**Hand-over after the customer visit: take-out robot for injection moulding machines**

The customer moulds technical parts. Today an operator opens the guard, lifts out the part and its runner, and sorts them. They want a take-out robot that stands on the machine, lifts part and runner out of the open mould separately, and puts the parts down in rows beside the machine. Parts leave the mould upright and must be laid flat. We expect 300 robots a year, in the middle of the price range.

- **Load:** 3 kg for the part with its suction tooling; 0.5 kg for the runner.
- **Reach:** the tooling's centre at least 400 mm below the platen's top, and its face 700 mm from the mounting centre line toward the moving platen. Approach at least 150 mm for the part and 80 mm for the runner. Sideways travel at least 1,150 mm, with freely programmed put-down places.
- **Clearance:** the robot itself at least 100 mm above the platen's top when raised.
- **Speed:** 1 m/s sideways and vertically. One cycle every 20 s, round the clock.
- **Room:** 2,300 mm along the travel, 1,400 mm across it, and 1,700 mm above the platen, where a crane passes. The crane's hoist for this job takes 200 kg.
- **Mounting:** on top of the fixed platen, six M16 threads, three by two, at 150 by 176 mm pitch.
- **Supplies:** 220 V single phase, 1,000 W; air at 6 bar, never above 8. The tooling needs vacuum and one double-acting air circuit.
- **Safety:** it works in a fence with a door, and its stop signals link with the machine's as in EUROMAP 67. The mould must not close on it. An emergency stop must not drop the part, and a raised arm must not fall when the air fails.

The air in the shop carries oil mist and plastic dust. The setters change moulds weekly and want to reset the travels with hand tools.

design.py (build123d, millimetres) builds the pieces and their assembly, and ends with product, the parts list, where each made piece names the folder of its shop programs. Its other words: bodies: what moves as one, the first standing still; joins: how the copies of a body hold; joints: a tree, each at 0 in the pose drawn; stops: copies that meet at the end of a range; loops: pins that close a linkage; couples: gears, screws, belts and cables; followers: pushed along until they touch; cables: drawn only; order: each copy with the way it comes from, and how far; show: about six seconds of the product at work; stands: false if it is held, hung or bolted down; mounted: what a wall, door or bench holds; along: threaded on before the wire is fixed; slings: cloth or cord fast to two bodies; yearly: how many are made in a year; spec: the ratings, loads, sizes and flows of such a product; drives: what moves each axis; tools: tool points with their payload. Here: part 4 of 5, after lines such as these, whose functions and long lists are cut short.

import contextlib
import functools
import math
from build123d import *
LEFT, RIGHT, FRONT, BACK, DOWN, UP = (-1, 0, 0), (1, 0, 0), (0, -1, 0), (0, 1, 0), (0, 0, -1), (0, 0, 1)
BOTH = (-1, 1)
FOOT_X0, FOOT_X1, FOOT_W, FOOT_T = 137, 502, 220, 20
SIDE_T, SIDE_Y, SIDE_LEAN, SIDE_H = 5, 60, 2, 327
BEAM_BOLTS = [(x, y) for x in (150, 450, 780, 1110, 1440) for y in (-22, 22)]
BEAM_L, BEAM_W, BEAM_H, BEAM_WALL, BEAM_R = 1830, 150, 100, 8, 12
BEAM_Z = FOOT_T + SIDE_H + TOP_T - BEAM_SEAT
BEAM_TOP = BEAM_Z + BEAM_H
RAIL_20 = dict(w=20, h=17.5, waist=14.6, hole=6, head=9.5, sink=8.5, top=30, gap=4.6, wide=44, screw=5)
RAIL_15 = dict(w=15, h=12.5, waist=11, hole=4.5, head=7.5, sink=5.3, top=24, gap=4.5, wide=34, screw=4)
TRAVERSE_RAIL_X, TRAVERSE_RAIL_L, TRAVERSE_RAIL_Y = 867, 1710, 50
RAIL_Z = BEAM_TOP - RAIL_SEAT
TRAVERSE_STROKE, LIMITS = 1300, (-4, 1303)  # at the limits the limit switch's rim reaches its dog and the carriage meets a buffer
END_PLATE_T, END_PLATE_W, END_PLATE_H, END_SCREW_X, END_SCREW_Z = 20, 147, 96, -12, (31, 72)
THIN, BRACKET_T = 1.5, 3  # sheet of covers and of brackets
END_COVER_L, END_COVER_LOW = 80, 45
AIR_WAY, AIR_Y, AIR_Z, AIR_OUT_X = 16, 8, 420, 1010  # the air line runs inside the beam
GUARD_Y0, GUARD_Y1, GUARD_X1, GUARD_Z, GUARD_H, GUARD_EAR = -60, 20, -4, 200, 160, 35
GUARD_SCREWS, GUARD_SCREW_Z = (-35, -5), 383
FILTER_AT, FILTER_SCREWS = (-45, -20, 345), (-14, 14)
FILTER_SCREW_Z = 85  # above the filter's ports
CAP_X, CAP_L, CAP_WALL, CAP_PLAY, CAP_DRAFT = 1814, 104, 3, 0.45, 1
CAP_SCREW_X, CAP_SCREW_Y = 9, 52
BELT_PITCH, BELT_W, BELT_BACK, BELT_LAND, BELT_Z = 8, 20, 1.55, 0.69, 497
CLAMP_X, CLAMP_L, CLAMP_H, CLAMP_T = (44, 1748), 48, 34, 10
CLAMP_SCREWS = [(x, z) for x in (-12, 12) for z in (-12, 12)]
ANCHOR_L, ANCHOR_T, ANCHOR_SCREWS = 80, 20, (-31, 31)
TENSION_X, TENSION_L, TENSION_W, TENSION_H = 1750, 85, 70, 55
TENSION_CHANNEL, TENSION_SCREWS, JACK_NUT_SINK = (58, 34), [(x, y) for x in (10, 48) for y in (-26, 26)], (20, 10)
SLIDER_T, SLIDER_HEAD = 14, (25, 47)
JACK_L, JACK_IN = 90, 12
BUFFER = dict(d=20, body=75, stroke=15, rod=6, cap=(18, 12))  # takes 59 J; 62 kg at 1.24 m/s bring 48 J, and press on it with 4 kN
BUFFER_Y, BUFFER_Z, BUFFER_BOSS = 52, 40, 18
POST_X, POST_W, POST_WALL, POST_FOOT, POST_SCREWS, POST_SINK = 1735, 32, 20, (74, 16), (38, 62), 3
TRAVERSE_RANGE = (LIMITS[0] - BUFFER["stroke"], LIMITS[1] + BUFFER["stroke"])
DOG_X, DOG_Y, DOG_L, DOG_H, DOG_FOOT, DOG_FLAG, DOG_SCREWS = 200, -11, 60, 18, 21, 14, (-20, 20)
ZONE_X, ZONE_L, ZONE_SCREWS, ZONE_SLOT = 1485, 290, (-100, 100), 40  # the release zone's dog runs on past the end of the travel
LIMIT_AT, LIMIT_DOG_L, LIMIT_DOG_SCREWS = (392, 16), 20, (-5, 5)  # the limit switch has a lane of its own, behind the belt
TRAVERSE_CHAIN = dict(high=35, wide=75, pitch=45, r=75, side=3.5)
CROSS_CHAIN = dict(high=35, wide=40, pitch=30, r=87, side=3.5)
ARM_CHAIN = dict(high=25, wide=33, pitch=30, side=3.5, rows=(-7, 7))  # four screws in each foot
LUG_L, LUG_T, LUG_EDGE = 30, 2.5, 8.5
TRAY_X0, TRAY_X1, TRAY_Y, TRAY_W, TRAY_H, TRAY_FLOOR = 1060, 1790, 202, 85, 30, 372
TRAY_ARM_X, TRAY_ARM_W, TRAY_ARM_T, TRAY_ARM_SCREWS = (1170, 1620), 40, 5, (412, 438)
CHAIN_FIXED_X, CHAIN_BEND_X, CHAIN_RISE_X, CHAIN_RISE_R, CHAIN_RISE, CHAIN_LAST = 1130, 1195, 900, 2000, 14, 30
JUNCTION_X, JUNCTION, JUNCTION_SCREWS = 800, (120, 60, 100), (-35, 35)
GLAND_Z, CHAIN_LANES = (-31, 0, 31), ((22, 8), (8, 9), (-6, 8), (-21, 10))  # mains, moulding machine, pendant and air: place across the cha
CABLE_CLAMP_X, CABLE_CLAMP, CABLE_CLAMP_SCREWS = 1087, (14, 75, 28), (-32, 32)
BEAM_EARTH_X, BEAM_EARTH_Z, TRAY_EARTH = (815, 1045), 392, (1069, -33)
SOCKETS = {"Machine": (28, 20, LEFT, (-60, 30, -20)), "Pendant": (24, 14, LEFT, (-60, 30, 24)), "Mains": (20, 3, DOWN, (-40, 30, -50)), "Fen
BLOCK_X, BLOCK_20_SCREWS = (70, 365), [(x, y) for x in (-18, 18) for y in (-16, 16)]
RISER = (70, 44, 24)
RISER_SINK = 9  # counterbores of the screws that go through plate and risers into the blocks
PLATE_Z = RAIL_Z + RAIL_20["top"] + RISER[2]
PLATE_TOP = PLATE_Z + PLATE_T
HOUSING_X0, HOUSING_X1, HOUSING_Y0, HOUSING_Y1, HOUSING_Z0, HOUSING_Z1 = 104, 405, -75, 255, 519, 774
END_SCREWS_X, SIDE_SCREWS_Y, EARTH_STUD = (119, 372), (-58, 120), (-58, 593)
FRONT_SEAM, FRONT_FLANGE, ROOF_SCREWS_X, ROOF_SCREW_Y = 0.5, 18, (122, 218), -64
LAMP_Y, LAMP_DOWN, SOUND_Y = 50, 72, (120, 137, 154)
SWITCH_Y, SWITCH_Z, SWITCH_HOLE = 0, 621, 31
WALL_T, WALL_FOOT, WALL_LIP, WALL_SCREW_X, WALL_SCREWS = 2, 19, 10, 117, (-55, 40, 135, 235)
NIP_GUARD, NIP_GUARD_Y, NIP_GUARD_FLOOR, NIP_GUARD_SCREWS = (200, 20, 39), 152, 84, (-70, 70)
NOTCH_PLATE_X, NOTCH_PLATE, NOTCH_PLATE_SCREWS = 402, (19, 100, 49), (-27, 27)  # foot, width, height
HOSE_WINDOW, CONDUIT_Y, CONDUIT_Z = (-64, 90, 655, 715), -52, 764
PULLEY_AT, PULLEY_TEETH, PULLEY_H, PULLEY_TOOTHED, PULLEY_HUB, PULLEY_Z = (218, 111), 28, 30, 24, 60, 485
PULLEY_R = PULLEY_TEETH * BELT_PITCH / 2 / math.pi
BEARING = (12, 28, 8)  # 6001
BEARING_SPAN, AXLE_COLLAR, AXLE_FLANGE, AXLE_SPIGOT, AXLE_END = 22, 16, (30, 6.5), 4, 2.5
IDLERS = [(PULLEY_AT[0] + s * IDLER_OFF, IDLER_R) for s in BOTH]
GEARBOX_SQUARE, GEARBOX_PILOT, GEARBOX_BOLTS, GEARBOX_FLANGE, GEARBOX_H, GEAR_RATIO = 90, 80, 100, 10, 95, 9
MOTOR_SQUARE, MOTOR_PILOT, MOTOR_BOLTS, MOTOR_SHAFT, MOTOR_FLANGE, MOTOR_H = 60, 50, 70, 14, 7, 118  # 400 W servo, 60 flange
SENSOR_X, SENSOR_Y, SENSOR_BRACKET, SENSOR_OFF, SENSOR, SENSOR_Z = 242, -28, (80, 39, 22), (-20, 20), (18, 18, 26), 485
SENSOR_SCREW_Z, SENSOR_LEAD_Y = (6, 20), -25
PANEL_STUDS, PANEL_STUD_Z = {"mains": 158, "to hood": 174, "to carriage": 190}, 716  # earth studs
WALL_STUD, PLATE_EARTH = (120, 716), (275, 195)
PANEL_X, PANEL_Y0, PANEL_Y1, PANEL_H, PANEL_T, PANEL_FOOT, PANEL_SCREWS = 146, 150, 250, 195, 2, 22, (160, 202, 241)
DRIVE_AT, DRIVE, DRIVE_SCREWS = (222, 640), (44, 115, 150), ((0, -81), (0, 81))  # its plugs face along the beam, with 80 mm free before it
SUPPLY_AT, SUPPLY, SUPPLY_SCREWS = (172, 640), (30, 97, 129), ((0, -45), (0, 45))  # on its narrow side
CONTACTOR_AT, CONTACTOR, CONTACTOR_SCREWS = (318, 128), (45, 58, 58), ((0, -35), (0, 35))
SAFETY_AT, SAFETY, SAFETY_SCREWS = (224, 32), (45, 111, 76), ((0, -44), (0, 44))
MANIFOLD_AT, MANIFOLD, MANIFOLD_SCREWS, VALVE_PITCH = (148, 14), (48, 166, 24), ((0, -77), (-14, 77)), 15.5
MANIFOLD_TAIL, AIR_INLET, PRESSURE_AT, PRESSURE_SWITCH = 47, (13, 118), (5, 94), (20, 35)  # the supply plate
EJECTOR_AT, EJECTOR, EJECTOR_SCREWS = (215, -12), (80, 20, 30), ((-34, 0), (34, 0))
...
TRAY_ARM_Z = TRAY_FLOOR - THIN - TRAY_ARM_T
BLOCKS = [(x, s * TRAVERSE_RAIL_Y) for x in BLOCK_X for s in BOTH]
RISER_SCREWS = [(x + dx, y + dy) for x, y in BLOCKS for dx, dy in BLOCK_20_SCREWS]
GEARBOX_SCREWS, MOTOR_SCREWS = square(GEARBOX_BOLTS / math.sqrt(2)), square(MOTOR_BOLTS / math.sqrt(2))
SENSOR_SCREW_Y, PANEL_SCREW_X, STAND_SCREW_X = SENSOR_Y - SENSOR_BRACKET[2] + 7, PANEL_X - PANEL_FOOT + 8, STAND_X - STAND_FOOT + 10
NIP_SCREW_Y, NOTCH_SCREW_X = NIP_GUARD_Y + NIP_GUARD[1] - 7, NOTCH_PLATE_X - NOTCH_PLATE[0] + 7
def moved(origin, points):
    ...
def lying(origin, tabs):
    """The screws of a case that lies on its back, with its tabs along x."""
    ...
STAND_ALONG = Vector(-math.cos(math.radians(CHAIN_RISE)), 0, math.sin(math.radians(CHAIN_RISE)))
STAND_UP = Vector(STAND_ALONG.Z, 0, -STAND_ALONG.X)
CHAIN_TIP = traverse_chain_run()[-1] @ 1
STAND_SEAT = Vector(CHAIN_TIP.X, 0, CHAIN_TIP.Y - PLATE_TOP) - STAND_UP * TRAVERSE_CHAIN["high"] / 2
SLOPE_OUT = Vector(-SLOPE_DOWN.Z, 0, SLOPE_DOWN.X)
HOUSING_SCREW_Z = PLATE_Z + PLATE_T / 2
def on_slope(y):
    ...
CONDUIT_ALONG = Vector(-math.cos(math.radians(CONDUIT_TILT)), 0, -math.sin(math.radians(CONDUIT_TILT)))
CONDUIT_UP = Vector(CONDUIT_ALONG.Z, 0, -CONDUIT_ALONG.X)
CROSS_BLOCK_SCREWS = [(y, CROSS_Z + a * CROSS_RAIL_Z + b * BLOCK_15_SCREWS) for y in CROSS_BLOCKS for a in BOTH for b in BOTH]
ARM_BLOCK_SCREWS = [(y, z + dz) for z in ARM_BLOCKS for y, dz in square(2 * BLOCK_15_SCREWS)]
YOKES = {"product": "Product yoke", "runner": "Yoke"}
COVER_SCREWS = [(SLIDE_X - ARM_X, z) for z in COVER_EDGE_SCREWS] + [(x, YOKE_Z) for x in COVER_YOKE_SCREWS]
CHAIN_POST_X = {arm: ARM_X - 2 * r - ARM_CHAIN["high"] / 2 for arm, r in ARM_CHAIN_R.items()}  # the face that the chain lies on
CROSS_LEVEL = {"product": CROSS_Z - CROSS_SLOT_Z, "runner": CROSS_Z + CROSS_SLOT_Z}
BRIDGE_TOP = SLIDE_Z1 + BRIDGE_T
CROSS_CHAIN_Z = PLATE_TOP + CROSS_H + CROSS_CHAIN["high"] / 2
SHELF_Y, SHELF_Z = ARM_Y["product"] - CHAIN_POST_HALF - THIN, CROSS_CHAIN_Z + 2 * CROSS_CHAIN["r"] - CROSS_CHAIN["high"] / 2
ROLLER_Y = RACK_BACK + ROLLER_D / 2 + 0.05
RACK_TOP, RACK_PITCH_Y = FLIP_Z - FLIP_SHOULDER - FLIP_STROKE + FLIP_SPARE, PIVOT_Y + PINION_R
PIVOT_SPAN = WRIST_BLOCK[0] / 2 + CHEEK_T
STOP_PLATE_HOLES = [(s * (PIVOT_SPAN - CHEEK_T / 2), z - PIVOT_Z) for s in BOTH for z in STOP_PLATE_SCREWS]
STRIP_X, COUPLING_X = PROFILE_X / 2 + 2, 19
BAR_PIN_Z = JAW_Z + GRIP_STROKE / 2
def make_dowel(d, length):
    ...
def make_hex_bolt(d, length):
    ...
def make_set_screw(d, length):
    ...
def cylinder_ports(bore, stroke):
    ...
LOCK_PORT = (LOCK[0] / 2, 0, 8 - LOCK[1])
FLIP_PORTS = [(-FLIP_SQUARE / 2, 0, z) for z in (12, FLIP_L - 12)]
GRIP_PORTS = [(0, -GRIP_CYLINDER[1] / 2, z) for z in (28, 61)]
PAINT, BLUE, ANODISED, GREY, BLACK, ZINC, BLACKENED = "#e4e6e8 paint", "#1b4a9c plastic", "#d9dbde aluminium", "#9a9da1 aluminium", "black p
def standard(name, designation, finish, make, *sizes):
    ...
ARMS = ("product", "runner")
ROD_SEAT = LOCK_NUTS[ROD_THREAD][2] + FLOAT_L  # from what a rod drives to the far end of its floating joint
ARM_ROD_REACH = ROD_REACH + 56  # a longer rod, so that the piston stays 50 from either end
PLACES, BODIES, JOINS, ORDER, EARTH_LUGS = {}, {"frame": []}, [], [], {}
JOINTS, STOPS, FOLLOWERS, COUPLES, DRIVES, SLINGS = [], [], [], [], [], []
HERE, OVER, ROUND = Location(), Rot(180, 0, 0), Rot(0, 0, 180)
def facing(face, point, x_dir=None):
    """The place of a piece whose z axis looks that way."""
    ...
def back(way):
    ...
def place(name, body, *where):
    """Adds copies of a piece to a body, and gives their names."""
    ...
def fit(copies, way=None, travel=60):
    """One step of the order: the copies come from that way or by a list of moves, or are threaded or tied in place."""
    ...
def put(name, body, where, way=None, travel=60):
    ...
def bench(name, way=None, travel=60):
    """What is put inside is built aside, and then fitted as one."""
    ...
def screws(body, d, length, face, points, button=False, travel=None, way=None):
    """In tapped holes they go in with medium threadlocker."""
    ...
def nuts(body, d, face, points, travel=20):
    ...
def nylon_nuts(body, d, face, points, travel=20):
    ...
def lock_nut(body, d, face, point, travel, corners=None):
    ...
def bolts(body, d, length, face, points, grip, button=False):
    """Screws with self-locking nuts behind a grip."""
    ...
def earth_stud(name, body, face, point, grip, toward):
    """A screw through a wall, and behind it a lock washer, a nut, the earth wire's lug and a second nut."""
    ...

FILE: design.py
def earth_screw(name, body, face, point, length, toward):
    """On a bare spot over a tapped hole: a lock washer, a nut, the earth wire's lug and the screw through them."""
    over = lambda height: Vector(point) + Vector(face) * height
    seat = LOCK_WASHER[2] + NUTS[4][1]
    put("Lock washer", body, facing(face, point), face, 20)
    nuts(body, 4, face, [over(LOCK_WASHER[2])])
    put("Earth lug", body, facing(face, over(seat), toward), face, 20)
    screws(body, 4, length, face, [over(seat + RING_TERMINAL[0])])
    EARTH_LUGS[name] = over(seat + RING_TERMINAL[0] / 2) + Vector(toward) * RING_TERMINAL[2]


def dowels(body, d, length, face, points):
    return put(standard(f"Dowel {d}x{length}", f"ISO2338 {d}x{length}", "steel", make_dowel, d, length), body, [facing(face, Vector(p) - Vector(face) * length / 2) for p in points], face, length + 20)


def join(how, first, *others):
    JOINS.extend([first, other, how] for other in others)


def joint(name, kind, on, moves, at, axis, span=None, **words):
    JOINTS.append({"name": name, "type": kind, "on": on, "moves": moves, "at": list(at), "axis": list(axis), **({"range": list(span)} if span else {}), **words})


def air_drive(name, by, bore, rod, speed, lever=1, spring=0):
    """A cylinder is rated by its pull, the weaker way: at the working 4.9 bar, and at the most, 8. Exhaust throttles set its speed."""
    area = math.pi * (bore ** 2 - rod ** 2) / 4
    DRIVES.append({"joint": name, "by": by, "rated": round((0.49 * area - spring) * lever, 1), "peak": round((0.8 * area - spring) * lever, 1), "speed": speed})


def absorber(name, label, size, body, mouth, face, pressed, way):
    """A shock absorber; its spring keeps the plunger out until the stop meets it."""
    sunk = (size["stroke"] - ABSORBER_SPARE) * pressed
    copies = place(f"{label} absorber", body, facing(face, mouth)) + place(f"{label} plunger", name, facing(face, Vector(mouth) - Vector(face) * sunk))
    joint(name, "slide", body, name, mouth, face, (sunk - size["stroke"], sunk))
    return fit(copies, way, size["stroke"] + 70)[1]


def stop_collar(body, size, mouth, face, way, travel):
    """The sleeve on an absorber's nose that ends the stroke. Run on from the front, it has a nut behind it; else it is jammed against the bracket."""
    rear = Vector(mouth) + Vector(face) * (size["cap"][1] + ABSORBER_SPARE - COLLARS[size["d"]][1])
    if way == face:
        lock_nut(body, size["d"], face, rear - Vector(face) * LOCK_NUTS[size["d"]][2], travel)
    return put(f"Stop collar M{size['d']}", body, facing(face, rear), way, travel)


def floating_joint(body, face, point, way):
    """It is screwed into what the rod drives, and locked there."""
    with bench(f"floating joint {len(PLACES.get('Floating joint', [])) + 1}", way):
        seat = Vector(point) + Vector(face) * LOCK_NUTS[ROD_THREAD][2]
        put("Floating joint", body, facing(face, seat))
        lock_nut(body, ROD_THREAD, back(face), seat, 25)


def cylinder_nuts(bore, fixed, moving, seat, rod_seat):
    """The nose's nut sets where the ports point and locks the barrel; the rod's nut locks it in its floating joint."""
    axis = Plane(seat).z_dir
    put(f"Nose nut M{NOSES[bore][0]}", fixed, seat * Pos(0, 0, -NOSE_NUT), back(axis), (seat.position - rod_seat).length + 30)
    lock_nut(moving, ROD_THREAD, back(axis), rod_seat + axis * LOCK_NUTS[ROD_THREAD][2], 30)


def chain_end(body, chain, face, middle, across, grip):
    """The screws through a drag chain's foot; middle lies on its bearing face."""
    points = [Vector(middle) + Vector(face) * LUG_T + Vector(face).cross(Vector(across)) * u + Vector(across) * v for u in chain.get("rows", [0]) for v in lug_holes(chain)]
    if grip:
        bolts(body, 4, 12, face, points, LUG_T + grip)
    else:
        screws(body, 4, 10, face, points)


def place_frame():
    foot = put("Foot", "frame", Pos((FOOT_X0 + FOOT_X1) / 2, 0, 0))
    sunk = SIDE_T / 2 * math.sin(math.radians(SIDE_LEAN))
    sides = put("Pedestal side", "frame", [Pos(0, s * (SIDE_Y - SIDE_T / 2), FOOT_T + sunk) * Rot(90 - s * SIDE_LEAN, 0, 0) for s in BOTH], UP)
    webs = [put("End web", "frame", Pos(0, 0, FOOT_T), LEFT, 120), put("Under web", "frame", Pos(0, 0, FOOT_T), UP, 360)]
    top = put("Pedestal top", "frame", Pos(0, 0, FOOT_T + SIDE_H), UP)
    join("weld", foot, *sides, *webs)
    for side in sides:
        join("weld", side, top, *webs)
    with bench("traverse beam", UP):
        join("weld", put("Traverse beam", "frame", Pos(0, 0, BEAM_Z)), put("Beam end plate", "frame", Pos(0, 0, BEAM_Z), LEFT))
    screws("frame", 10, 25, UP, [(x, y, BEAM_Z + BEAM_WALL) for x, y in BEAM_BOLTS], travel=BEAM_H + 30)
    put("Grommet", "frame", facing(BACK, (AIR_OUT_X, BEAM_W / 2, AIR_Z)), BACK, 20)
    put("Sensor dog", "frame", Pos(DOG_X, DOG_Y, BEAM_TOP), UP)
    put("Zone dog", "frame", Pos(ZONE_X, DOG_Y, BEAM_TOP), UP)
    put("Limit dog", "frame", [Pos(x, -DOG_Y, BEAM_TOP) * ROUND for x in LIMIT_DOGS_X], UP)
    screws("frame", 4, 8, UP, [(x, y, BEAM_TOP + 2) for x, y in DOG_HOLES])

    put("Filter regulator", "frame", Pos(FILTER_AT), LEFT)
    screws("frame", 5, 12, LEFT, [(-END_PLATE_T - 2, FILTER_AT[1] + y, FILTER_AT[2] + FILTER_SCREW_Z) for y in FILTER_SCREWS])
    with bench("end cover", LEFT, 100):
        put("End cover", "frame", Pos(0, 0, BEAM_Z))
        put("Guard", "frame", Pos(0, 0, GUARD_Z), DOWN)
        bolts("frame", 4, 10, LEFT, [(-END_COVER_L, y, GUARD_SCREW_Z) for y in GUARD_SCREWS], 2 * THIN, button=True)
    for s in BOTH:
        screws("frame", 5, 10, (0, s, 0), [(END_SCREW_X, s * BEAM_W / 2, BEAM_Z + z) for z in END_SCREW_Z])

    with bench("chain tray", BACK):
        join("weld", put("Chain tray", "frame", Pos(TRAY_X0, TRAY_Y, TRAY_FLOOR - THIN)), *put("Tray arm", "frame", [Pos(x, BEAM_W / 2, TRAY_ARM_Z) for x in TRAY_ARM_X], DOWN, 120))
    screws("frame", 6, 12, BACK, [(x, BEAM_W / 2 + TRAY_ARM_T, z) for x in TRAY_ARM_X for z in TRAY_ARM_SCREWS])
    earth_stud("tray", "frame", UP, (TRAY_EARTH[0], TRAY_Y + TRAY_EARTH[1], TRAY_FLOOR), THIN, LEFT)
    earth_screw("to tray", "frame", BACK, (BEAM_EARTH_X[1], BEAM_W / 2, BEAM_EARTH_Z), 12, DOWN)
    put("Cable clamp", "frame", Pos(CABLE_CLAMP_X, TRAY_Y, TRAY_FLOOR), UP)
    screws("frame", 4, 10, DOWN, [(CABLE_CLAMP_X, TRAY_Y + y, TRAY_FLOOR - THIN) for y in CABLE_CLAMP_SCREWS])
    box, (length, deep, height) = Vector(JUNCTION_X, BEAM_W / 2, BEAM_Z + BEAM_H / 2), JUNCTION
    put("Junction box", "frame", Pos(box), BACK)
    screws("frame", 5, 10, BACK, [box + (x, JUNCTION_WALL, 0) for x in JUNCTION_SCREWS], travel=deep + 15)
    earth_screw("beam", "frame", BACK, (BEAM_EARTH_X[0], BEAM_W / 2 + JUNCTION_WALL, BEAM_EARTH_Z), 16, LEFT)
    glands = [box + (length / 2, deep / 2, z) for z in GLAND_Z]
    put("Cable gland", "frame", [facing(RIGHT, p, BACK) for p in glands], RIGHT, 30)
    put("Cable gland nut", "frame", [facing(LEFT, p - (JUNCTION_WALL, 0, 0), BACK) for p in glands], [[-12, 0, 0], [0, deep, 0]])
    for label, (_, _, face, at) in reversed(SOCKETS.items()):
        inward = -Vector(face)
        put(f"{label} socket", "frame", facing(face, box + at + inward * JUNCTION_WALL, BACK), [list(inward * 30), [0, deep, 0]])
        put(f"{label} socket nut", "frame", facing(face, box + at, BACK), face, 20)
    earth_stud("junction box", "frame", DOWN, box + (0, JUNCTION_STUD_Y, -height / 2), JUNCTION_WALL, LEFT)
    fuse = box + (*FUSE_AT, -height / 2)
    put("Fuse holder", "frame", facing(DOWN, fuse), DOWN, 45)
    lock_nut("frame", FUSE_HOLDER[0], UP, fuse + (0, 0, JUNCTION_WALL), 35)
    put("Junction lid", "frame", Pos(box + (0, deep - JUNCTION_LID, 0)), BACK)
    screws("frame", 4, 10, BACK, [box + (x, deep, z) for x, z in LID_SCREWS], button=True)


def idler_bearing(k, x, y, s):
    """Puts the upper or the lower bearing into an idler, and gives its outer and its inner ring."""
    seat = Pos(x, y, BELT_Z + s * (BEARING_SPAN - BEARING[2]) / 2 - BEARING[2] / 2)
    return fit(place("Outer ring", f"idler {k}", seat) + place("Inner ring", "carriage", seat), (0, 0, s), 20)


def place_traverse_drive():
    on_plate = lambda points, high=0: [(x, y, PLATE_TOP + high) for x, y in points]
    put("Carriage plate", "carriage", Pos(0, 0, PLATE_Z))
    idlers = []
    for k, (x, y) in enumerate(IDLERS, 1):
        with bench(f"idler {k}", DOWN):
            idlers.append(put("Idler", f"idler {k}", Pos(x, y, BELT_Z)))
            upper = idler_bearing(k, x, y, 1)
            axle = put("Idler axle", "carriage", Pos(x, y, BELT_Z), UP, 40)  # a tube through the idler's bore backs the inner ring
            lower = idler_bearing(k, x, y, -1)  # pressed on both its rings at once
            join("press", idlers[-1], upper[0], lower[0])
            join("press", axle, upper[1], lower[1])
            join("snap", axle, put("Circlip", "carriage", Pos(x, y, BELT_Z - BEARING_SPAN / 2 - 1), DOWN, 15))
        joint(f"idler {k}", "hinge", "carriage", f"idler {k}", (x, y, BELT_Z), UP)
    screws("carriage", 6, 16, UP, on_plate(IDLERS, -6.5))
    seat, motor = Pos(*PULLEY_AT, PLATE_TOP), Pos(*PULLEY_AT, PLATE_TOP + GEARBOX_H) * Rot(0, 0, -90)
    _, output, sun = fit(place("Gearbox", "carriage", seat) + place("Gearbox output", "pulley", seat) + place("Gearbox input", "rotor", seat), UP, 80)
    screws("carriage", 6, 20, UP, on_plate(moved(PULLEY_AT, GEARBOX_SCREWS), GEARBOX_FLANGE))
    servo = fit(place("Servo motor", "carriage", motor) + place("Servo rotor", "rotor", motor), UP)
    screws("carriage", 5, 16, UP, on_plate(moved(PULLEY_AT, MOTOR_SCREWS), GEARBOX_H + MOTOR_FLANGE))
    screws("rotor", 4, 12, BACK, [Vector(*PULLEY_AT, PLATE_TOP) + SUN_SCREW], travel=50)
    join("clamp", sun, servo[1])
    with bench("pulley", DOWN):
        pulley, bush = put("Pulley", "pulley", Pos(*PULLEY_AT, PULLEY_Z)), put("Locking bush", "pulley", Pos(*PULLEY_AT, PULLEY_Z + 6), DOWN, 40)
    join("press", bush, pulley, output)  # its screws draw its cones tight
    for name in ("pulley", "rotor"):
        joint(name, "hinge", "carriage", name, (*PULLEY_AT, BELT_Z), UP)
    # The pulley's teeth run along the fixed belt as a pinion's do on a rack, 224 mm a turn; the idlers roll on the belt's back
    COUPLES.extend([*[{"follows": f"idler {k}", "drive": "traverse", "friction": True, "between": [idler, "Belt run-1"]} for k, idler in enumerate(idlers, 1)],
                    {"follows": "pulley", "drive": "traverse", "ratio": round(360 / (PULLEY_TEETH * BELT_PITCH), 4), "between": [pulley, "Belt run-1"], "belt": "Belt loop-1"},
                    {"follows": "rotor", "drive": "pulley", "ratio": GEAR_RATIO, "between": [sun, output], "unit": True}])
    push = 1270 * GEAR_RATIO * 0.95 / PULLEY_R
    DRIVES.append({"joint": "traverse", "by": servo, "rated": round(push), "peak": round(3 * push), "speed": round(3000 / 60 / GEAR_RATIO * PULLEY_TEETH * BELT_PITCH)})
    with bench("traverse switches", DOWN):
        put("Sensor bracket", "carriage", Pos(SENSOR_X, SENSOR_Y, PLATE_Z))
        put("Traverse switch", "carriage", [Pos(SENSOR_X + x, SENSOR_Y, SENSOR_Z) for x in SENSOR_OFF], BACK)
        bolts("carriage", 3, 25, BACK, [(SENSOR_X + x, SENSOR_Y + SENSOR[1], SENSOR_Z + z) for x in SENSOR_OFF for z in SENSOR_SCREW_Z], SENSOR[1] + 2)
    screws("carriage", 4, 10, DOWN, [(SENSOR_X + x, SENSOR_SCREW_Y, PLATE_Z - 2) for x in SENSOR_OFF])
    put("Limit switch", "carriage", Pos(*LIMIT_AT, SENSOR_Z), DOWN, 80)
    lock_nut("carriage", ARM_SWITCH[0], DOWN, (*LIMIT_AT, PLATE_Z), 50, RIGHT)
    put("Nip guard", "carriage", Pos(PULLEY_AT[0], NIP_GUARD_Y, PLATE_Z), DOWN)
    screws("carriage", 4, 10, DOWN, [(PULLEY_AT[0] + x, NIP_SCREW_Y, PLATE_Z - THIN) for x in NIP_GUARD_SCREWS])
    join("press", "Carriage plate-1", *dowels("carriage", CROSS_DOWEL, 20, UP, on_plate([(CROSS_X, y) for y in CROSS_DOWELS], -2)))


def place_carriage():
    put("Traverse rail", "frame", [Pos(TRAVERSE_RAIL_X, s * TRAVERSE_RAIL_Y, RAIL_Z) for s in BOTH], UP)
    screws("frame", 5, 16, UP, [(x, y, RAIL_Z + RAIL_20["h"] - RAIL_20["sink"]) for x, y in TRAVERSE_RAIL_SCREWS])
    for x in BLOCK_X:
        put("Traverse block", "carriage", [Pos(x, s * TRAVERSE_RAIL_Y, RAIL_Z) * (HERE if x == BLOCK_X[0] else ROUND) for s in BOTH], RIGHT, BEAM_L - x + 60)
    put("Riser", "carriage", [Pos(x, y, PLATE_Z - RISER[2]) for x, y in BLOCKS], UP)
    with bench("carriage", [[0, 2.2, 0], [0, 0, 100]]):
        place_traverse_drive()
    put("Belt loop", "carriage", Pos(0, 0, BELT_Z), "threaded")
    screws("carriage", 5, 35, UP, [(x, y, PLATE_TOP - RISER_SINK) for x, y in RISER_SCREWS])
    joint("traverse", "slide", "frame", "carriage", (BLOCK_X[0], 0, BEAM_TOP), RIGHT, TRAVERSE_RANGE)


def place_buffers():
    put("Buffer post", "frame", Pos(POST_X, BUFFER_Y, BEAM_TOP), UP)
    screws("frame", 8, 20, UP, [(POST_X + x, BUFFER_Y, BEAM_TOP + POST_FOOT[1] - POST_SINK) for x in POST_SCREWS])
    for s, name, x, limit, wall, riser in zip(BOTH, ("near buffer", "far buffer"), BLOCK_X, LIMITS, (-END_PLATE_T, POST_X + POST_WALL), ("Riser-2", "Riser-4")):
        mouth = x + limit + s * (RISER[0] / 2 + BUFFER["cap"][1] + BUFFER["stroke"])
        plunger = absorber(name, "Buffer", BUFFER, "frame", (mouth, BUFFER_Y, BEAM_TOP + BUFFER_Z), (-s, 0, 0), False, (s, 0, 0))
        lock_nut("frame", BUFFER["d"], (s, 0, 0), (wall, BUFFER_Y, BEAM_TOP + BUFFER_Z), 60, UP)
        FOLLOWERS.append({"joint": name, "between": [plunger, riser], "toward": 1})


def clamp_belt(x):
    put("Belt clamp", "frame", Pos(x, -BELT_LAND, BELT_Z), FRONT, 80)
    screws("frame", 4, 25, FRONT, [(x + dx, -BELT_LAND - CLAMP_T, BELT_Z + z) for dx, z in CLAMP_SCREWS])


def anchor_belt():
    """The belt is clamped at the mould end only; its other end stays free until it has been led round the idlers and the pulley."""
    put("Belt anchor", "frame", Pos(CLAMP_X[0], BELT_BACK, BELT_Z), UP)
    screws("frame", 6, 50, UP, [(CLAMP_X[0] + x, ANCHOR_Y, BELT_Z + CLAMP_H / 2 - 7) for x in ANCHOR_SCREWS])
    put("Belt run", "frame", Pos(0, 0, BELT_Z), FRONT, 90)
    clamp_belt(CLAMP_X[0])


def tension_belt():
    put("Belt slider", "frame", Pos(CLAMP_X[1], BELT_BACK, BELT_Z), RIGHT, 90)
    clamp_belt(CLAMP_X[1])
    put("Jack rod", "frame", facing(RIGHT, (CLAMP_X[1] + SLIDER_HEAD[1] - JACK_IN + JACK_L, 0, BELT_Z)), RIGHT, 30)
    put("Tension block", "frame", Pos(TENSION_X, 0, BEAM_TOP), RIGHT, 130)
    screws("frame", 6, 50, UP, [(TENSION_X + x, y, BEAM_TOP + TENSION_H - 12) for x, y in TENSION_SCREWS])
    nylon_nuts("frame", 8, RIGHT, [(TENSION_X + TENSION_L - JACK_NUT_SINK[1], 0, BELT_Z)], 60)
    put("Traverse cap", "frame", Pos(CAP_X, 0, BEAM_Z + BEAM_H / 2), RIGHT)
    skin = BEAM_H / 2 + CAP_PLAY + CAP_WALL - (CAP_SCREW_X - BUTTON_HEAD[0] / 2) * math.tan(math.radians(CAP_DRAFT))
    for s in BOTH:
        screws("frame", 4, 10, (0, 0, s), [(CAP_X + CAP_SCREW_X, y * CAP_SCREW_Y, BEAM_Z + BEAM_H / 2 + s * skin) for y in BOTH], button=True)


def place_electrics():
    on_plate = lambda origin, points, high: [(x, y, PLATE_TOP + high) for x, y in moved(origin, points)]
    on_panel = lambda origin, points, x: [(PANEL_X + x, y, z) for y, z in moved(origin, points)]
    with bench("housing wall", UP, 260):
        conduit_end("carriage", put("Housing wall", "carriage", HERE), (HOUSING_X0, CONDUIT_Y, CONDUIT_Z))
        put("Edge trim", "carriage", Pos(HOUSING_X0, 0, 0), LEFT, 20)
        earth_stud("wall", "carriage", LEFT, (HOUSING_X0, *WALL_STUD), WALL_T, BACK)
    screws("carriage", 4, 10, UP, [(WALL_SCREW_X, y, PLATE_TOP + WALL_T) for y in WALL_SCREWS])
    earth_screw("carriage", "carriage", UP, (*PLATE_EARTH, PLATE_TOP), 12, LEFT)
    put("Notch plate", "carriage", Pos(NOTCH_PLATE_X, TRAY_Y, PLATE_TOP), UP)
    screws("carriage", 4, 10, UP, on_plate((NOTCH_SCREW_X, TRAY_Y), [(0, y) for y in NOTCH_PLATE_SCREWS], THIN))
    put("Chain stand", "carriage", Pos(0, TRAY_Y, PLATE_TOP), UP)
    screws("carriage", 5, 12, UP, on_plate((STAND_SCREW_X, TRAY_Y), [(0, y) for y in STAND_SCREWS], STAND_T))
    chain = put("Traverse chain", "frame", Pos(0, TRAY_Y, 0) * Rot(90, 0, 0), "threaded")
    chain_end("frame", TRAVERSE_CHAIN, UP, (CHAIN_FIXED_X - LUG_L / 2, TRAY_Y, TRAY_FLOOR), BACK, THIN)
    chain_end("carriage", TRAVERSE_CHAIN, tuple(STAND_UP), STAND_SEAT + STAND_ALONG * LUG_L / 2 + (0, TRAY_Y, PLATE_TOP), BACK, STAND_T)
    SLINGS.append([chain, "frame", "carriage"])
    with bench("drive panel", UP, 220):
        put("Drive panel", "carriage", Pos(PANEL_X, 0, PLATE_TOP))
        for name, y in PANEL_STUDS.items():
            earth_stud(name, "carriage", LEFT, (PANEL_X - PANEL_T, y, PANEL_STUD_Z), PANEL_T, UP)
        put("Servo drive", "carriage", facing(UP, (PANEL_X, *DRIVE_AT), FRONT), RIGHT)
        bolts("carriage", 4, 12, RIGHT, on_panel(DRIVE_AT, DRIVE_SCREWS, 2), 2 + PANEL_T)
        put("Power supply", "carriage", facing(UP, (PANEL_X, *SUPPLY_AT), FRONT), RIGHT)
        screws("carriage", 3, 5, LEFT, on_panel(SUPPLY_AT, SUPPLY_SCREWS, -PANEL_T))
    screws("carriage", 5, 12, UP, [(PANEL_SCREW_X, y, PLATE_TOP + PANEL_T) for y in PANEL_SCREWS])
    for name, at, tabs in (("Contactor", CONTACTOR_AT, CONTACTOR_SCREWS), ("Safety relay", SAFETY_AT, SAFETY_SCREWS)):
        put(name, "carriage", facing(RIGHT, (*at, PLATE_TOP), BACK), UP)
        screws("carriage", 4, 10, UP, [(x, y, PLATE_TOP + 2) for x, y in lying(at, tabs)])
    for name, at, holes, size, length in (("Valve manifold", MANIFOLD_AT, MANIFOLD_SCREWS, MANIFOLD, 35), ("Ejector", EJECTOR_AT, EJECTOR_SCREWS, EJECTOR, 40)):
        put(name, "carriage", Pos(*at, PLATE_TOP), UP)
        screws("carriage", 4, length, UP, on_plate(at, holes, size[2]))
    put("Pressure switch", "carriage", Pos(*on_plate(MANIFOLD_AT, [PRESSURE_AT], MANIFOLD[2])), UP, 20)
    put("Standoff", "carriage", [Pos(p) for p in on_plate(BOARD_AT, BOARD_SCREWS, 0)], UP, 20)
    put("IO board", "carriage", Pos(*BOARD_AT, PLATE_TOP + STANDOFF_H), UP)
    screws("carriage", 3, 6, UP, on_plate(BOARD_AT, BOARD_SCREWS, STANDOFF_H + BOARD[2]))


def conduit_end(body, on, at):
    """A bracket with the gland in which the conduit ends."""
    join("weld", on, put("Conduit bracket", body, Pos(at), LEFT))
    seat = Vector(at) + CONDUIT_ALONG * CONDUIT_OUT
    put("Conduit gland", body, facing(CONDUIT_UP, seat, BACK), tuple(CONDUIT_UP), 30)
    put("Conduit gland nut", body, facing(-CONDUIT_UP, seat - CONDUIT_UP * BRACKET_T, BACK), back(CONDUIT_UP), 15)


def place_housing():
    with bench("housing", UP, 300):
        shell = put("Housing shell", "carriage", HERE)
        join("weld", shell, put("Housing back", "carriage", Pos(0, HOUSING_Y1 - THIN, 0), BACK))
        put("Housing front", "carriage", Pos(0, HOUSING_Y0, 0), FRONT)
        bolts("carriage", 4, 10, UP, [(x, ROOF_SCREW_Y, HOUSING_Z1) for x in ROOF_SCREWS_X], 2 * THIN, button=True)
        put("Lamp", "carriage", facing(SLOPE_OUT, on_slope(LAMP_Y)), tuple(SLOPE_OUT))
        put("Lamp nut", "carriage", facing(-SLOPE_OUT, on_slope(LAMP_Y) - SLOPE_OUT * THIN), back(SLOPE_OUT), 50)
        join("snap", shell, put("Vacuum switch", "carriage", facing(RIGHT, (HOUSING_X1, SWITCH_Y, SWITCH_Z), BACK), RIGHT))
        earth_stud("hood", "carriage", RIGHT, (HOUSING_X1, *EARTH_STUD), THIN, UP)
    screws("carriage", 4, 8, FRONT, [(x, HOUSING_Y0, HOUSING_SCREW_Z) for x in END_SCREWS_X], button=True)
    screws("carriage", 4, 8, BACK, [(x, HOUSING_Y1, HOUSING_SCREW_Z) for x in END_SCREWS_X], button=True)
    screws("carriage", 4, 8, RIGHT, [(HOUSING_X1, y, HOUSING_SCREW_Z) for y in SIDE_SCREWS_Y], button=True)


CROSS_RAILS_Z = [CROSS_Z + s * CROSS_RAIL_Z for s in BOTH]

def place_cross_beam():
    with bench("crosswise beam", UP, 200):
        put("Cross beam", "carriage", Pos(CROSS_X, 0, CROSS_Z))
        put("Cross rail", "carriage", [facing(RIGHT, (CROSS_FACE, CROSS_RAIL_Y, z), BACK) for z in CROSS_RAILS_Z], RIGHT)
        screws("carriage", 4, 16, RIGHT, [(CROSS_FACE + RAIL_15["h"] - RAIL_15["sink"], CROSS_RAIL_Y + y, z) for z in CROSS_RAILS_Z for y in rail_holes(CROSS_RAIL_L)])
        for arm in ARMS[::-1]:
            for y in sorted((ARM_Y[arm] + ARM_SIDE[arm] * v for v in CROSS_BLOCKS), reverse=True):
                put("Cross block", f"{arm} slide", [facing(RIGHT, (CROSS_FACE, y, z), BACK) for z in CROSS_RAILS_Z], FRONT, y - CROSS_Y0 + 40)
    screws("carriage", 8, 20, UP, [(CROSS_X, y, PLATE_TOP + CROSS_FLANGE) for y in CROSS_BOLTS], travel=CROSS_H + 30)
    put("Cross cap", "carriage", Pos(CROSS_X, CROSS_Y0, CROSS_Z), FRONT)
    for s in BOTH:
        screws("carriage", 4, 8, (0, 0, s), [(CROSS_X, CROSS_Y0 + TONGUE_SCREW, CROSS_Z + s * CROSS_H / 2)])


def place_wrist(o):
    body, pivot = "product arm", o + (0, PIVOT_Y, PIVOT_Z)
    seat = Pos(o + (0, 0, FLIP_Z))
    switches = [Pos(o + (x, -FLIP_SQUARE / 2, FLIP_Z + z)) for x, z in ((-7, 22), (7, 22 + FLIP_STROKE))]
    unit = fit(place("Wrist cylinder", body, seat) + place("Wrist rod", "rack", seat) + place("Wrist switch", body, *switches), DOWN)
    put("Elbow 6", body, [seat * facing(LEFT, p, BACK) for p in FLIP_PORTS], LEFT, 20)
    put("Wrist block", body, seat, DOWN, 100)
    screws(body, 5, 120, DOWN, [o + (x, y, FLIP_Z - WRIST_BLOCK[1] + 11.5) for x, y in square(FLIP_BOLTS)])
    rack = put("Rack", "rack", Pos(o + (0, 0, PIVOT_Z)), DOWN)
    screws("rack", 8, 25, DOWN, [o + (0, 0, RACK_TOP - RACK_HEAD[0])])
    cheeks = []
    for s in BOTH:
        join("press", "Wrist block-1", *dowels(body, CHEEK_DOWEL, 2 * CHEEK_T, (s, 0, 0), [o + (s * WRIST_BLOCK[0] / 2, y, CHEEK_DOWEL_Z) for y in CHEEK_SCREWS]))
        cheeks.append(put("Wrist cheek", body, Pos(pivot + (s * (PIVOT_SPAN - CHEEK_T / 2), 0, 0)), (s, 0, 0)))
        screws(body, 5, 20, (s, 0, 0), [o + (s * PIVOT_SPAN, y, CHEEK_SCREW_Z) for y in CHEEK_SCREWS])
    with bench("flip block", FRONT, 80):
        flip = put("Flip block", "flip", Pos(pivot))
        for s in BOTH:
            join("press", flip, put("Wrist bush", "flip", facing((-s, 0, 0), pivot + (s * FLIP_W / 2, 0, 0)), (s, 0, 0), 20))
        pinion = put("Pinion", "flip", facing(RIGHT, pivot, BACK), BACK)
        join("press", flip, *dowels("flip", FLIP_DOWEL[0], 45, RIGHT, [pivot + (0, 0, s * FLIP_DOWEL[1]) for s in BOTH]))
        put("Tool plate", "flip", Pos(pivot - (0, FLIP_WEB[1], 0)), FRONT)
        screws("flip", 5, 12, FRONT, [pivot + (x, 5 - FLIP_WEB[1] - TOOL_PLATE[1], z) for x, z in TOOL_SCREWS])
    pin = put("Pivot pin", body, facing(RIGHT, pivot), RIGHT, 90)
    for s in BOTH:
        join("snap", pin, put("Circlip", body, facing((s, 0, 0), pivot + (s * (PIVOT_SPAN + 0.1), 0, 0)), (s, 0, 0), 15))
    roller = o + (0, ROLLER_Y, PIVOT_Z)
    put("Rack roller", "roller", facing(RIGHT, roller), BACK, 30)
    join("press", *dowels(body, ROLLER_PIN, 65, RIGHT, [roller]), *cheeks)
    rear = o + (0, WRIST_Y1, PIVOT_Z)
    put("Stop plate", body, Pos(rear), BACK)
    screws(body, 4, 16, BACK, [rear + (x, STOP_PLATE_T, z) for x, z in STOP_PLATE_HOLES])
    stop_screw = standard(f"Set screw M6x{FLIP_STOP_L}", f"ISO4026 M6x{FLIP_STOP_L}", BLACKENED, make_set_screw, 6, FLIP_STOP_L)
    for angle, (x, z) in FLIP_STOPS.items():
        STOPS.append({"joint": "wrist", "at": angle, "between": [flip, put(stop_screw, body, facing(BACK, pivot + (x, FLIP_EAR + FLIP_STOP_L, z)), BACK)]})
        nuts(body, 6, BACK, [rear + (x, STOP_PLATE_T, z)])
    with bench("couplings", RIGHT):
        put("Coupling strip", body, Pos(o + (STRIP_X, 0, STRIP_Z)))
        holes = [o + (STRIP_X + COUPLING_X, y, STRIP_Z) for y in COUPLINGS]
        for hole, coupling in zip(holes, put("Tool coupling", body, [Pos(p + (0, 0, THIN)) for p in holes], UP, 30)):
            lock_nut(body, COUPLING_D, DOWN, hole, 25)
            join("press", coupling, put("Tool plug", body, Pos(hole + (0, 0, THIN - COUPLING[2])), DOWN, 25))  # the coupling's collet grips it
    screws(body, 4, 6, RIGHT, [o + (STRIP_X + THIN, y, ARM_Z - END_T / 2) for y in STRIP_SCREWS], button=True)
    joint("wrist", "hinge", body, "flip", pivot, RIGHT, (0, 90))
    joint("rack", "slide", body, "rack", o + (0, 0, RACK_TOP), UP, (-FLIP_SPARE, FLIP_STROKE - FLIP_SPARE))
    joint("roller", "hinge", body, "roller", roller, RIGHT)
    COUPLES.extend([{"follows": "rack", "drive": "wrist", "ratio": round(math.radians(PINION_R), 4), "between": [rack, pinion]},
                    {"follows": "roller", "drive": "rack", "friction": True, "between": ["Rack roller-1", rack]}])
    air_drive("wrist", unit[:2], 32, FLIP_ROD, 150, PINION_R / 1000)


def place_gripper(arm_axis):
    body, o = "runner arm", arm_axis + (0, GRIP_Y, 0)
    seat = Pos(o + (0, 0, GRIP_Z))
    with bench("gripper", DOWN):
        unit = fit(place("Gripper cylinder", body, seat) + place("Gripper rod", "grip", seat) + place("Gripper switch", body, seat * Pos(GRIP_CYLINDER[0] / 2, 0, 47) * Rot(0, 0, 90)))
        put("Elbow 4", body, [seat * facing(FRONT, p, way) for p, way in zip(GRIP_PORTS, (RIGHT, LEFT))], FRONT, 20)
        put("Adjusting block", body, Pos(arm_axis + (0, 0, ARM_Z - END_T)), UP)
        screws(body, 4, 40, UP, [o + (x, 0, ARM_Z - END_T - 6) for x in GRIP_SCREWS])
        bar = put("Drive bar", "grip", Pos(o + (0, 0, BAR_Z)), DOWN, 30)
        head = put("Gripper head", body, seat, DOWN, 80)
        screws(body, 4, 30, DOWN, [o + (x, 0, GRIP_Z - HEAD_ROOF) for x in GRIP_SCREWS])
        for s, name, turn in ((-1, "left jaw", ROUND), (1, "right jaw", HERE)):
            pivot = o + (s * JAW_X, 0, JAW_Z)
            put("Jaw", name, Pos(pivot) * turn, (s, 0, 0), 50)
            join("press", head, *dowels(body, JAW_PIN, GRIP_CYLINDER[1], FRONT, [pivot]))
            joint(name, "hinge", body, name, pivot, (0, -s, 0), (0, round(2 * math.degrees(math.atan(GRIP_STROKE / 2 / JAW_X)), 1)))
        join("press", bar, *dowels("grip", BAR_PIN, JAW_T, FRONT, [o + (0, 0, BAR_PIN_Z)]))
    screws(body, 6, 25, DOWN, [arm_axis + (x, 0, ARM_Z - END_T - 15) for x in ADJUSTER_SCREWS])
    joint("gripper", "slide", body, "grip", o + (0, 0, BAR_Z), DOWN, (0, GRIP_STROKE))
    air_drive("gripper", unit[:2], 20, BAR_D, 50)


def place_arm(arm):
    """An arm with its slide, built on the bench."""
    s, Arm, body, slide, o = ARM_SIDE[arm], arm.capitalize(), f"{arm} arm", f"{arm} slide", Vector(ARM_X, ARM_Y[arm], 0)
    over, rear, front = (HERE if s > 0 else OVER), ARM_X - PROFILE_X / 2, PROFILE_X / 2
    on_back = lambda points: [(SLIDE_X - SLIDE_T / 2, o.Y + s * y, z) for y, z in points]
    put(f"{Arm} profile", body, Pos(o + (0, 0, ARM_Z)))
    put("Arm rail", body, facing(LEFT, (rear, o.Y, ARM_RAIL_Z), UP), LEFT)
    screws(body, 4, 16, LEFT, [(rear - RAIL_15["h"] + RAIL_15["sink"], o.Y, ARM_RAIL_Z + z) for z in rail_holes(ARM_RAIL_L)])
    put("Lock catch", body, Pos(rear, o.Y, CATCH_Z), LEFT)
    screws(body, 4, 16, LEFT, [(rear - CATCH[0] + 4.5, o.Y, CATCH_Z + z) for z in CATCH_SCREWS])
    for z in ARM_BLOCKS:
        put("Arm block", slide, facing(LEFT, (rear, o.Y, z), UP), UP, ARM_TOP - z + 40)
    with bench(f"{arm} slide plate", LEFT):
        put("Slide plate", slide, Pos(SLIDE_X, o.Y, SLIDE_Z0) * (HERE if s > 0 else ROUND))
        seat = facing(RIGHT, *on_back([(0, LOCK_Z)]), FRONT)
        lock = fit(place("Lock cylinder", slide, seat) + place("Lock pin", f"{arm} lock", seat), LEFT)
        screws(slide, 4, 20, RIGHT, [(x + SLIDE_T, y, z) for x, y, z in on_back(moved((0, LOCK_Z), LOCK_SCREWS))])
        put("Elbow 4", slide, seat * facing(RIGHT, LOCK_PORT, FRONT), FRONT, 20)
    screws(slide, 4, 16, LEFT, on_back(ARM_BLOCK_SCREWS))
    put("Throttle", slide, [facing(LEFT, p, BACK) for p in on_back(THROTTLES)], LEFT, 20)
    put(YOKES[arm], slide, Pos(o + (0, 0, YOKE_Z)) * over, RIGHT, 130)
    screws(slide, 8, 30, LEFT, on_back([(y, YOKE_Z) for y in YOKE_SCREWS]))
    yoke_top, down, up = YOKE_Z + YOKE_T / 2, DOWN_ABSORBER, UP_ABSORBER
    down_mouth = o + (ABSORBER_X, 0, ABSORBER_TOP - down["cap"][1] - down["stroke"])
    up_mouth = o + (ABSORBER_X, s * UP_ABSORBER_Y, UP_STOP_Z + UP_STOP_H / 2 + up["cap"][1] + ABSORBER_SPARE)
    down_plunger = absorber(f"{arm} down absorber", "Down", down, slide, down_mouth, UP, False, UP)
    lock_nut(slide, down["d"], UP, o + (ABSORBER_X, 0, yoke_top), ABSORBER_TOP - yoke_top + 10)
    down_collar = stop_collar(slide, down, down_mouth, UP, UP, 130)
    up_plunger = absorber(f"{arm} up absorber", "Up", up, slide, up_mouth, DOWN, True, UP)
    up_collar = stop_collar(slide, up, up_mouth, DOWN, DOWN, 70)
    lock_nut(slide, up["d"], UP, o + (ABSORBER_X, s * UP_ABSORBER_Y, yoke_top), 40)
    switch = o + (ARM_SWITCH_AT[0], s * ARM_SWITCH_AT[1], 0)
    put("Arm switch", slide, Pos(switch + (0, 0, UP_STOP_Z + UP_STOP_H / 2 + 2)), DOWN, 50)
    lock_nut(slide, ARM_SWITCH[0], DOWN, switch + (0, 0, yoke_top - YOKE_T), 50)
    stops = {}
    for name, owner, z, turn in (("Up stop", body, UP_STOP_Z, over), ("Down stop", f"{arm} stop", DOWN_STOP_Z, HERE)):
        points = [o + (front, 0, z + dz) for dz in STOP_SCREWS]
        slot_nut = put("Double slot nut", owner, facing(RIGHT, o + (front - SLOT_LIP, 0, z), UP), UP, ARM_TOP - z + 30)
        stops[name] = put(name, owner, Pos(o + (front, 0, z)) * turn, RIGHT, 40)
        screws(owner, 6, 25, RIGHT, [p + (STOP[0] - STOP_SINK, 0, 0) for p in points])
    bracket = put("Top bracket", body, Pos(o + (0, 0, ARM_TOP)), UP)
    screws(body, 5, 12, UP, [o + (x, y, ARM_TOP + TOP_BRACKET_T) for x, y in PROFILE_PORTS if x > 0])
    put("Wrist plate" if arm == "product" else "Gripper plate", body, Pos(o + (0, 0, ARM_Z)), DOWN)
    screws(body, 5, 20, DOWN, [o + (x, y, ARM_Z - END_T + 5.5) for x, y in PROFILE_PORTS])
    (place_wrist if arm == "product" else place_gripper)(o)
    joint(f"{arm} vertical", "slide", slide, body, (rear, o.Y, ARM_BLOCKS[0]), DOWN, (0, ARM_STROKE), after={f"{arm} lock": LOCK_STROKE, f"{arm} stop": STOP_SET})
    joint(f"{arm} lock", "slide", slide, f"{arm} lock", (SLIDE_X, o.Y, LOCK_Z), LEFT, (0, LOCK_STROKE))
    joint(f"{arm} stop", "slide", body, f"{arm} stop", o + (front, 0, DOWN_STOP_Z), UP, (STOP_SET - ARM_STROKE, STOP_SET), holds_by=[slot_nut, f"{Arm} profile-1"])
    FOLLOWERS.extend([{"joint": f"{arm} down absorber", "between": [down_plunger, stops["Down stop"]], "toward": 1}, {"joint": f"{arm} up absorber", "between": [up_plunger, stops["Up stop"]], "toward": 1}])
    STOPS.extend([{"joint": f"{arm} stop", "at": STOP_SET, "between": [stops["Down stop"], bracket]},
                  {"joint": f"{arm} vertical", "at": 0, "between": [stops["Up stop"], up_collar]}, {"joint": f"{arm} vertical", "at": ARM_STROKE, "between": [stops["Down stop"], down_collar]}])
    air_drive(f"{arm} lock", lock, 20, LOCK_PIN, 100, spring=LOCK_SPRING)


def place_slide(arm):
    s, Arm, body, slide, o = ARM_SIDE[arm], arm.capitalize(), f"{arm} arm", f"{arm} slide", Vector(ARM_X, ARM_Y[arm], 0)
    with bench(f"{arm} arm", RIGHT, 150):
        place_arm(arm)
    screws(slide, 4, 16, RIGHT, [(SLIDE_X + SLIDE_T / 2, o.Y + s * y, z) for y, z in CROSS_BLOCK_SCREWS])
    bore, axis, shoulder = ARM_BORE[arm], o + (0, s * CYLINDER_Y, 0), YOKE_Z + YOKE_T / 2 + NOSE_NUT
    floating_joint(body, UP, axis + (0, 0, ARM_Z), [[0, 0, 20], [0, s * 60, 0]])
    with bench(f"{arm} arm cylinder", UP, 220):
        seat, rod_seat = Pos(axis + (0, 0, shoulder)), axis + (0, 0, ARM_Z + ROD_SEAT)
        unit = fit(place(f"{Arm} arm cylinder", slide, seat) + place(f"{Arm} arm rod", body, Pos(rod_seat + (0, 0, ROD_END - FLOAT_IN + ARM_ROD_REACH))))
        cylinder_nuts(bore, slide, body, seat, rod_seat)
    put("Elbow 10", slide, [facing(RIGHT, axis + (x, 0, shoulder + z), way) for (x, _, z), way in zip(cylinder_ports(bore, ARM_CYLINDER_STROKE), (UP, DOWN))], RIGHT, 40)
    join("tie", unit[0], *put(f"{Arm} tie", slide, [Pos(axis + (0, 0, z + dz)) for z in TIES_Z for dz in TIE_PAIR], "tied"))
    air_drive(f"{arm} vertical", unit, bore, ROUND_CYLINDER[bore][2], 1200)

    lug_y, level = o.Y + s * LUG_Y, CROSS_LEVEL[arm]
    lug_face = Vector(CROSS_REAR - CROSS_CYLINDER_OFF, lug_y + DRIVE_LUG_T / 2, level)
    with bench(f"{arm} bridge", UP, 200):
        put("Bridge", slide, Pos(0, o.Y, SLIDE_Z1 + BRIDGE_T / 2) * (HERE if s > 0 else OVER))
        lug = put(f"{Arm} lug", slide, Pos(0, lug_y, SLIDE_Z1), DOWN)
        screws(slide, 6, 20, UP, [(x, lug_y, BRIDGE_TOP) for x in DRIVE_LUG_SCREWS])
        floating_joint(slide, BACK, lug_face, BACK)
        box = Vector(TERMINAL_BOX_AT[0], o.Y + s * TERMINAL_BOX_AT[1], BRIDGE_TOP)
        put("Terminal box", slide, Pos(box), UP)
        screws(slide, 4, 16, DOWN, [box + (0, y, -BRIDGE_T) for y in TERMINAL_BOX_SCREWS])
    screws(slide, 6, 20, UP, [(SLIDE_X, o.Y + s * y, BRIDGE_TOP) for y in BRIDGE_SCREWS])
    if arm == "product":
        put("Lug tie", slide, Pos(0, o.Y, LUG_TIE_Z) * OVER, LEFT, 160)
        screws(slide, 5, 25, RIGHT, [(SLIDE_X + SLIDE_T / 2, o.Y + s * y, LUG_TIE_Z) for y in LUG_TIE_SCREWS])
        screws(slide, 6, 25, DOWN, [(x, lug_y, LUG_TIE_Z - LUG_TIE_T / 2) for x in DRIVE_LUG_SCREWS])
    post_x = CHAIN_POST_X[arm]
    with bench(f"{arm} chain post", UP):
        foot, post = put("Post foot", slide, Pos(post_x, o.Y, BRIDGE_TOP)), put("Chain post", slide, Pos(post_x, o.Y, BRIDGE_TOP), UP)
        join("weld", foot, post)
        if arm == "product":
            join("weld", post, put("Chain shelf", slide, Pos(CROSS_X, SHELF_Y, SHELF_Z), FRONT))
        else:
            conduit_end(slide, post, (post_x - THIN, o.Y, RUNNER_CONDUIT_Z))
    for x, y in POST_FOOT_SCREWS:
        screws(slide, 4, 12, UP, [(post_x + x, o.Y + y, BRIDGE_TOP + POST_FOOT_T)], way=[[0, 0, 27], [-90, 0, 0]] if x < 0 else None)
    SLINGS.append([put(f"{Arm} chain", slide, Pos(0, o.Y, 0) * Rot(90, 0, 0), "threaded"), slide, body])
    chain_end(slide, ARM_CHAIN, RIGHT, (post_x, o.Y, ARM_CHAIN_FIXED - LUG_L / 2), BACK, THIN)
    chain_end(body, ARM_CHAIN, LEFT, o + (ARM_CHAIN["high"] / 2, 0, ARM_CHAIN_END - LUG_L / 2), BACK, TOP_BRACKET_T)

    stroke, reach = CROSS_STROKE[arm], DRIVE_LUG_T / 2 + BRACKET_GAP
    for end in BOTH:  # one bracket at each end of the lug's way
        way, pressed = (0, end, 0), end != s
        wall = lug_y + end * (reach + stroke * (not pressed))
        points = [(CROSS_REAR, wall + end * y, level) for y in BRACKET_SCREWS]
        for x, y, z in sorted(points):
            put("Slot nut", "carriage", facing(LEFT, (x + SLOT_LIP, y, z), BACK), BACK, CROSS_Y1 - y + 20)
        put("Cross bracket", "carriage", Pos(CROSS_REAR, wall, level) * (HERE if end > 0 else OVER), LEFT, 100)
        bolt = standard("Hexagon bolt M6x20", "ISO4017 M6x20", ZINC, make_hex_bolt, 6, 20)  # an open spanner reaches it from above or below, behind the fitted cylinder
        put(bolt, "carriage", [facing(LEFT, (x - BRACKET_FOOT[0], y, z), UP) for x, y, z in points], LEFT, 35)
        name, x = f"{arm} {'home' if pressed else 'out'} absorber", CROSS_REAR - CROSS_ABSORBER_OFF
        mouth = (x, wall - end * (BRACKET_GAP - CROSS_ABSORBER["cap"][1] - ABSORBER_SPARE), level)
        STOPS.append({"joint": f"{arm} crosswise", "at": stroke * (not pressed), "between": [lug, stop_collar("carriage", CROSS_ABSORBER, mouth, back(way), LEFT, 40)]})
        plunger = absorber(name, "Cross", CROSS_ABSORBER, "carriage", mouth, back(way), pressed, way)
        lock_nut("carriage", CROSS_ABSORBER["d"], way, (x, wall + end * BRACKET_WALL, level), 100)
        FOLLOWERS.append({"joint": name, "between": [plunger, lug], "toward": 1})
    x, out = CROSS_REAR - CROSS_CYLINDER_OFF, stroke * (s > 0)
    seat = facing(BACK, (x, lug_y + reach + BRACKET_WALL + NOSE_NUT + out, level), (0, 0, s))
    with bench(f"{arm} cross cylinder", BACK, out + 70):
        unit = fit(place(f"{Arm} cross cylinder", "carriage", seat) + place(f"{Arm} cross rod", slide, seat * Pos(0, 0, -out)))
        cylinder_nuts(25, "carriage", slide, seat, lug_face + (0, ROD_SEAT, 0))
    put("Elbow 6", "carriage", [seat * facing(RIGHT, p, UP) for p in cylinder_ports(25, stroke)], (0, 0, s), 20)
    joint(f"{arm} crosswise", "slide", "carriage", slide, (CROSS_FACE, o.Y, CROSS_Z), (0, s, 0), (0, stroke))
    air_drive(f"{arm} crosswise", unit, 25, ROUND_CYLINDER[25][2], 400)

    put(f"{Arm} cover", slide, Pos(o + (0, 0, COVER_Z0)), RIGHT, 140)
    screws(slide, 4, 8, (0, s, 0), [o + (x, s * (SLIDE_Y1 + THIN), z) for x, z in COVER_SCREWS], button=True)
    screws(slide, 4, 8, RIGHT, [o + (YOKE_X1 + THIN, s * COVER_SIDE_SCREW, YOKE_Z)], button=True)


def place_cross_chain():
    SLINGS.append([put("Cross chain", "carriage", Location(Plane.YZ.offset(CROSS_X)), "threaded"), "carriage", "product slide"])
    chain_end("carriage", CROSS_CHAIN, UP, (CROSS_X, CROSS_CHAIN_FIXED + LUG_L / 2, PLATE_TOP + CROSS_H), RIGHT, 0)
    chain_end("product slide", CROSS_CHAIN, UP, (CROSS_X, CROSS_CHAIN_END + LUG_L / 2, SHELF_Z), RIGHT, BRACKET_T)


place_frame()
anchor_belt()
place_carriage()
tension_belt()
place_buffers()
place_cross_beam()
for arm in ARMS[::-1]:
    place_slide(arm)
place_cross_chain()
place_electrics()
place_housing()


# ---------------------------------------------------------------- cables and air lines

# Supplies: 220 V single phase, 4.5 A, from the mains socket through the 6.3 A fuse in the junction box. It feeds the 24 V, 4.2 A supply, and through the contactor
#   the servo drive (2.8 A, 8.4 A peak). The IO board fuses the 24 V at 3 A and makes 5 V, 0.3 A, for its controller.
# Earth: junction box, beam, chain tray, drive panel, carriage plate, fixed wall and hood each have a stud and a wire; the pedestal is bolted to the beam on bare, milled faces.
# Air: 4.9 bar from the shut-off valve and the filter-regulator to the manifold. Its stations, from the front: runner arm (5/3), gripper (detented 5/2), both locks (double 3/2, its coils
#   on one output), product arm (5/3), wrist (5/3), tool air (5/2), ejector (double 3/2, one half spare), runner slide (5/3), product slide (5/3). Each coil has a transistor of the board,
#   by the grey cable, and takes 0.06 A. With neither coil on, a 5/3 valve's check valves shut both ends of its cylinder.
# Servo motor: the drive's output by the orange cable (4 x 0.75), its encoder by the green one; the board commands the drive by RS-485 and an enable line, and feeds the 24 V common of its inputs.
# Inputs, 24 V, through dividers: vacuum switch; arm-up, wrist and gripper switches by each slide's terminal box; the moulding machine's dry contacts by its 20-pole socket.
#   The origin switch alone is damped only at home: on the zone dog the safe-zone switch comes first, at 1,080 mm, and stays on to the end of the travel.
#   The limit switch opens at either end, and goes straight to the drive's inhibit input.
# Stop: two loops run from the safety relay through the pendant's emergency button, the moulding machine's button and gate (EUROMAP 67), and the fence's door, by its own socket.
#   If one opens, the relay at once takes the 24 V off the motion valves, the locks and the permits: every air axis stays where it is, and the locks spring under a raised arm.
#   The drive brakes, and 0.5 s later the contactor takes its mains off; without mains it shorts the motor, so the carriage does not coast. Vacuum and tool air are fed ahead of the relay,
#   and the gripper's valve keeps its side, so nothing is dropped. Only the pendant's reset button starts it again, and only if the contactor's mirror contact has closed.
#   Two more contacts of the pendant's button stop the moulding machine.
# Air failure: below 3.5 bar the pressure switch takes the 24 V off the same valves, so the locks are out long before an arm could sink. They are drawn back only for a stroke.
# Permits: the mould may close only while the controller's relay is in, and in series with it the relays of both arm-up switches, or that of the safe-zone switch. A further relay lets it eject.
# The leads to the hood's lamp, vacuum switch and earth stud are long enough to lift it and unplug them.
CABLES = []
BLACK_LINE, BLUE_LINE, GREY_LINE, YELLOW_LINE, LIVE_LINE, EARTH_LINE = "black rubber", "#2f6fc4 plastic", "#85898d plastic", "#e0c020 plastic", "#6b4226 plastic", "#8fb52c plastic"


def cable(d, finish, *way):
    """way: bodies, each followed by its corners. A corner is bent to three diameters, or to a radius of its own; with None it only aims the line."""
    corners = []
    for item in way:
        if isinstance(item, str):
            body = item
        else:
            x, y, z, *radius = item
            corners.append((body, Vector(x, y, z), radius[0] if radius else 3.2 * d))
    legs = [(b[1] - a[1]).normalized() for a, b in zip(corners, corners[1:])]
    through = []
    for (body, at, radius), before, after in zip(corners, [legs[0], *legs], [*legs, legs[-1]]):
        if radius:
            cut = radius * math.tan(math.radians(before.get_angle(after)) / 2)
            for point, heading in ((at - before * cut, before), (at + after * cut, after)):
                if not through or (point - Vector(through[-1][1])).length > 0.5:
                    through.append([body, [round(v, 1) for v in point], [round(v, 3) + 0 for v in heading]])
    CABLES.append({"d": d, "finish": finish, "through": through})


def along_traverse_chain(lane):
    y, z, r = TRAY_Y + lane, TRAY_FLOOR + TRAVERSE_CHAIN["high"] / 2, TRAVERSE_CHAIN["r"]
    knee = CHAIN_RISE_X - CHAIN_RISE_R * math.tan(math.radians(CHAIN_RISE / 2))
    return [(CHAIN_BEND_X + r, y, z, r), (CHAIN_BEND_X + r, y, z + 2 * r, r), (knee, y, z + 2 * r, None), "carriage", (CHAIN_TIP.X, y, CHAIN_TIP.Y)]


def off_traverse_chain(lane, run):
    return Vector(CHAIN_TIP.X, TRAY_Y + lane, CHAIN_TIP.Y) + STAND_ALONG * run


def along_cross_chain(across, outward):
    """From a corner over the beam, through the crosswise chain."""
    x, r = CROSS_X + across, CROSS_CHAIN["r"] + outward
    return [(x, CROSS_CHAIN_BEND - r, CROSS_CHAIN_Z - outward, r), (x, CROSS_CHAIN_BEND - r, CROSS_CHAIN_Z - outward + 2 * r, r), "product slide"]


CONDUIT_ENDS = [Vector(at) + CONDUIT_ALONG * CONDUIT_OUT for at in ((HOUSING_X0, CONDUIT_Y, CONDUIT_Z), (CHAIN_POST_X["runner"] - THIN, ARM_Y["runner"], RUNNER_CONDUIT_Z))]
CONDUIT_TOP, CONDUIT_R = 1100, 110
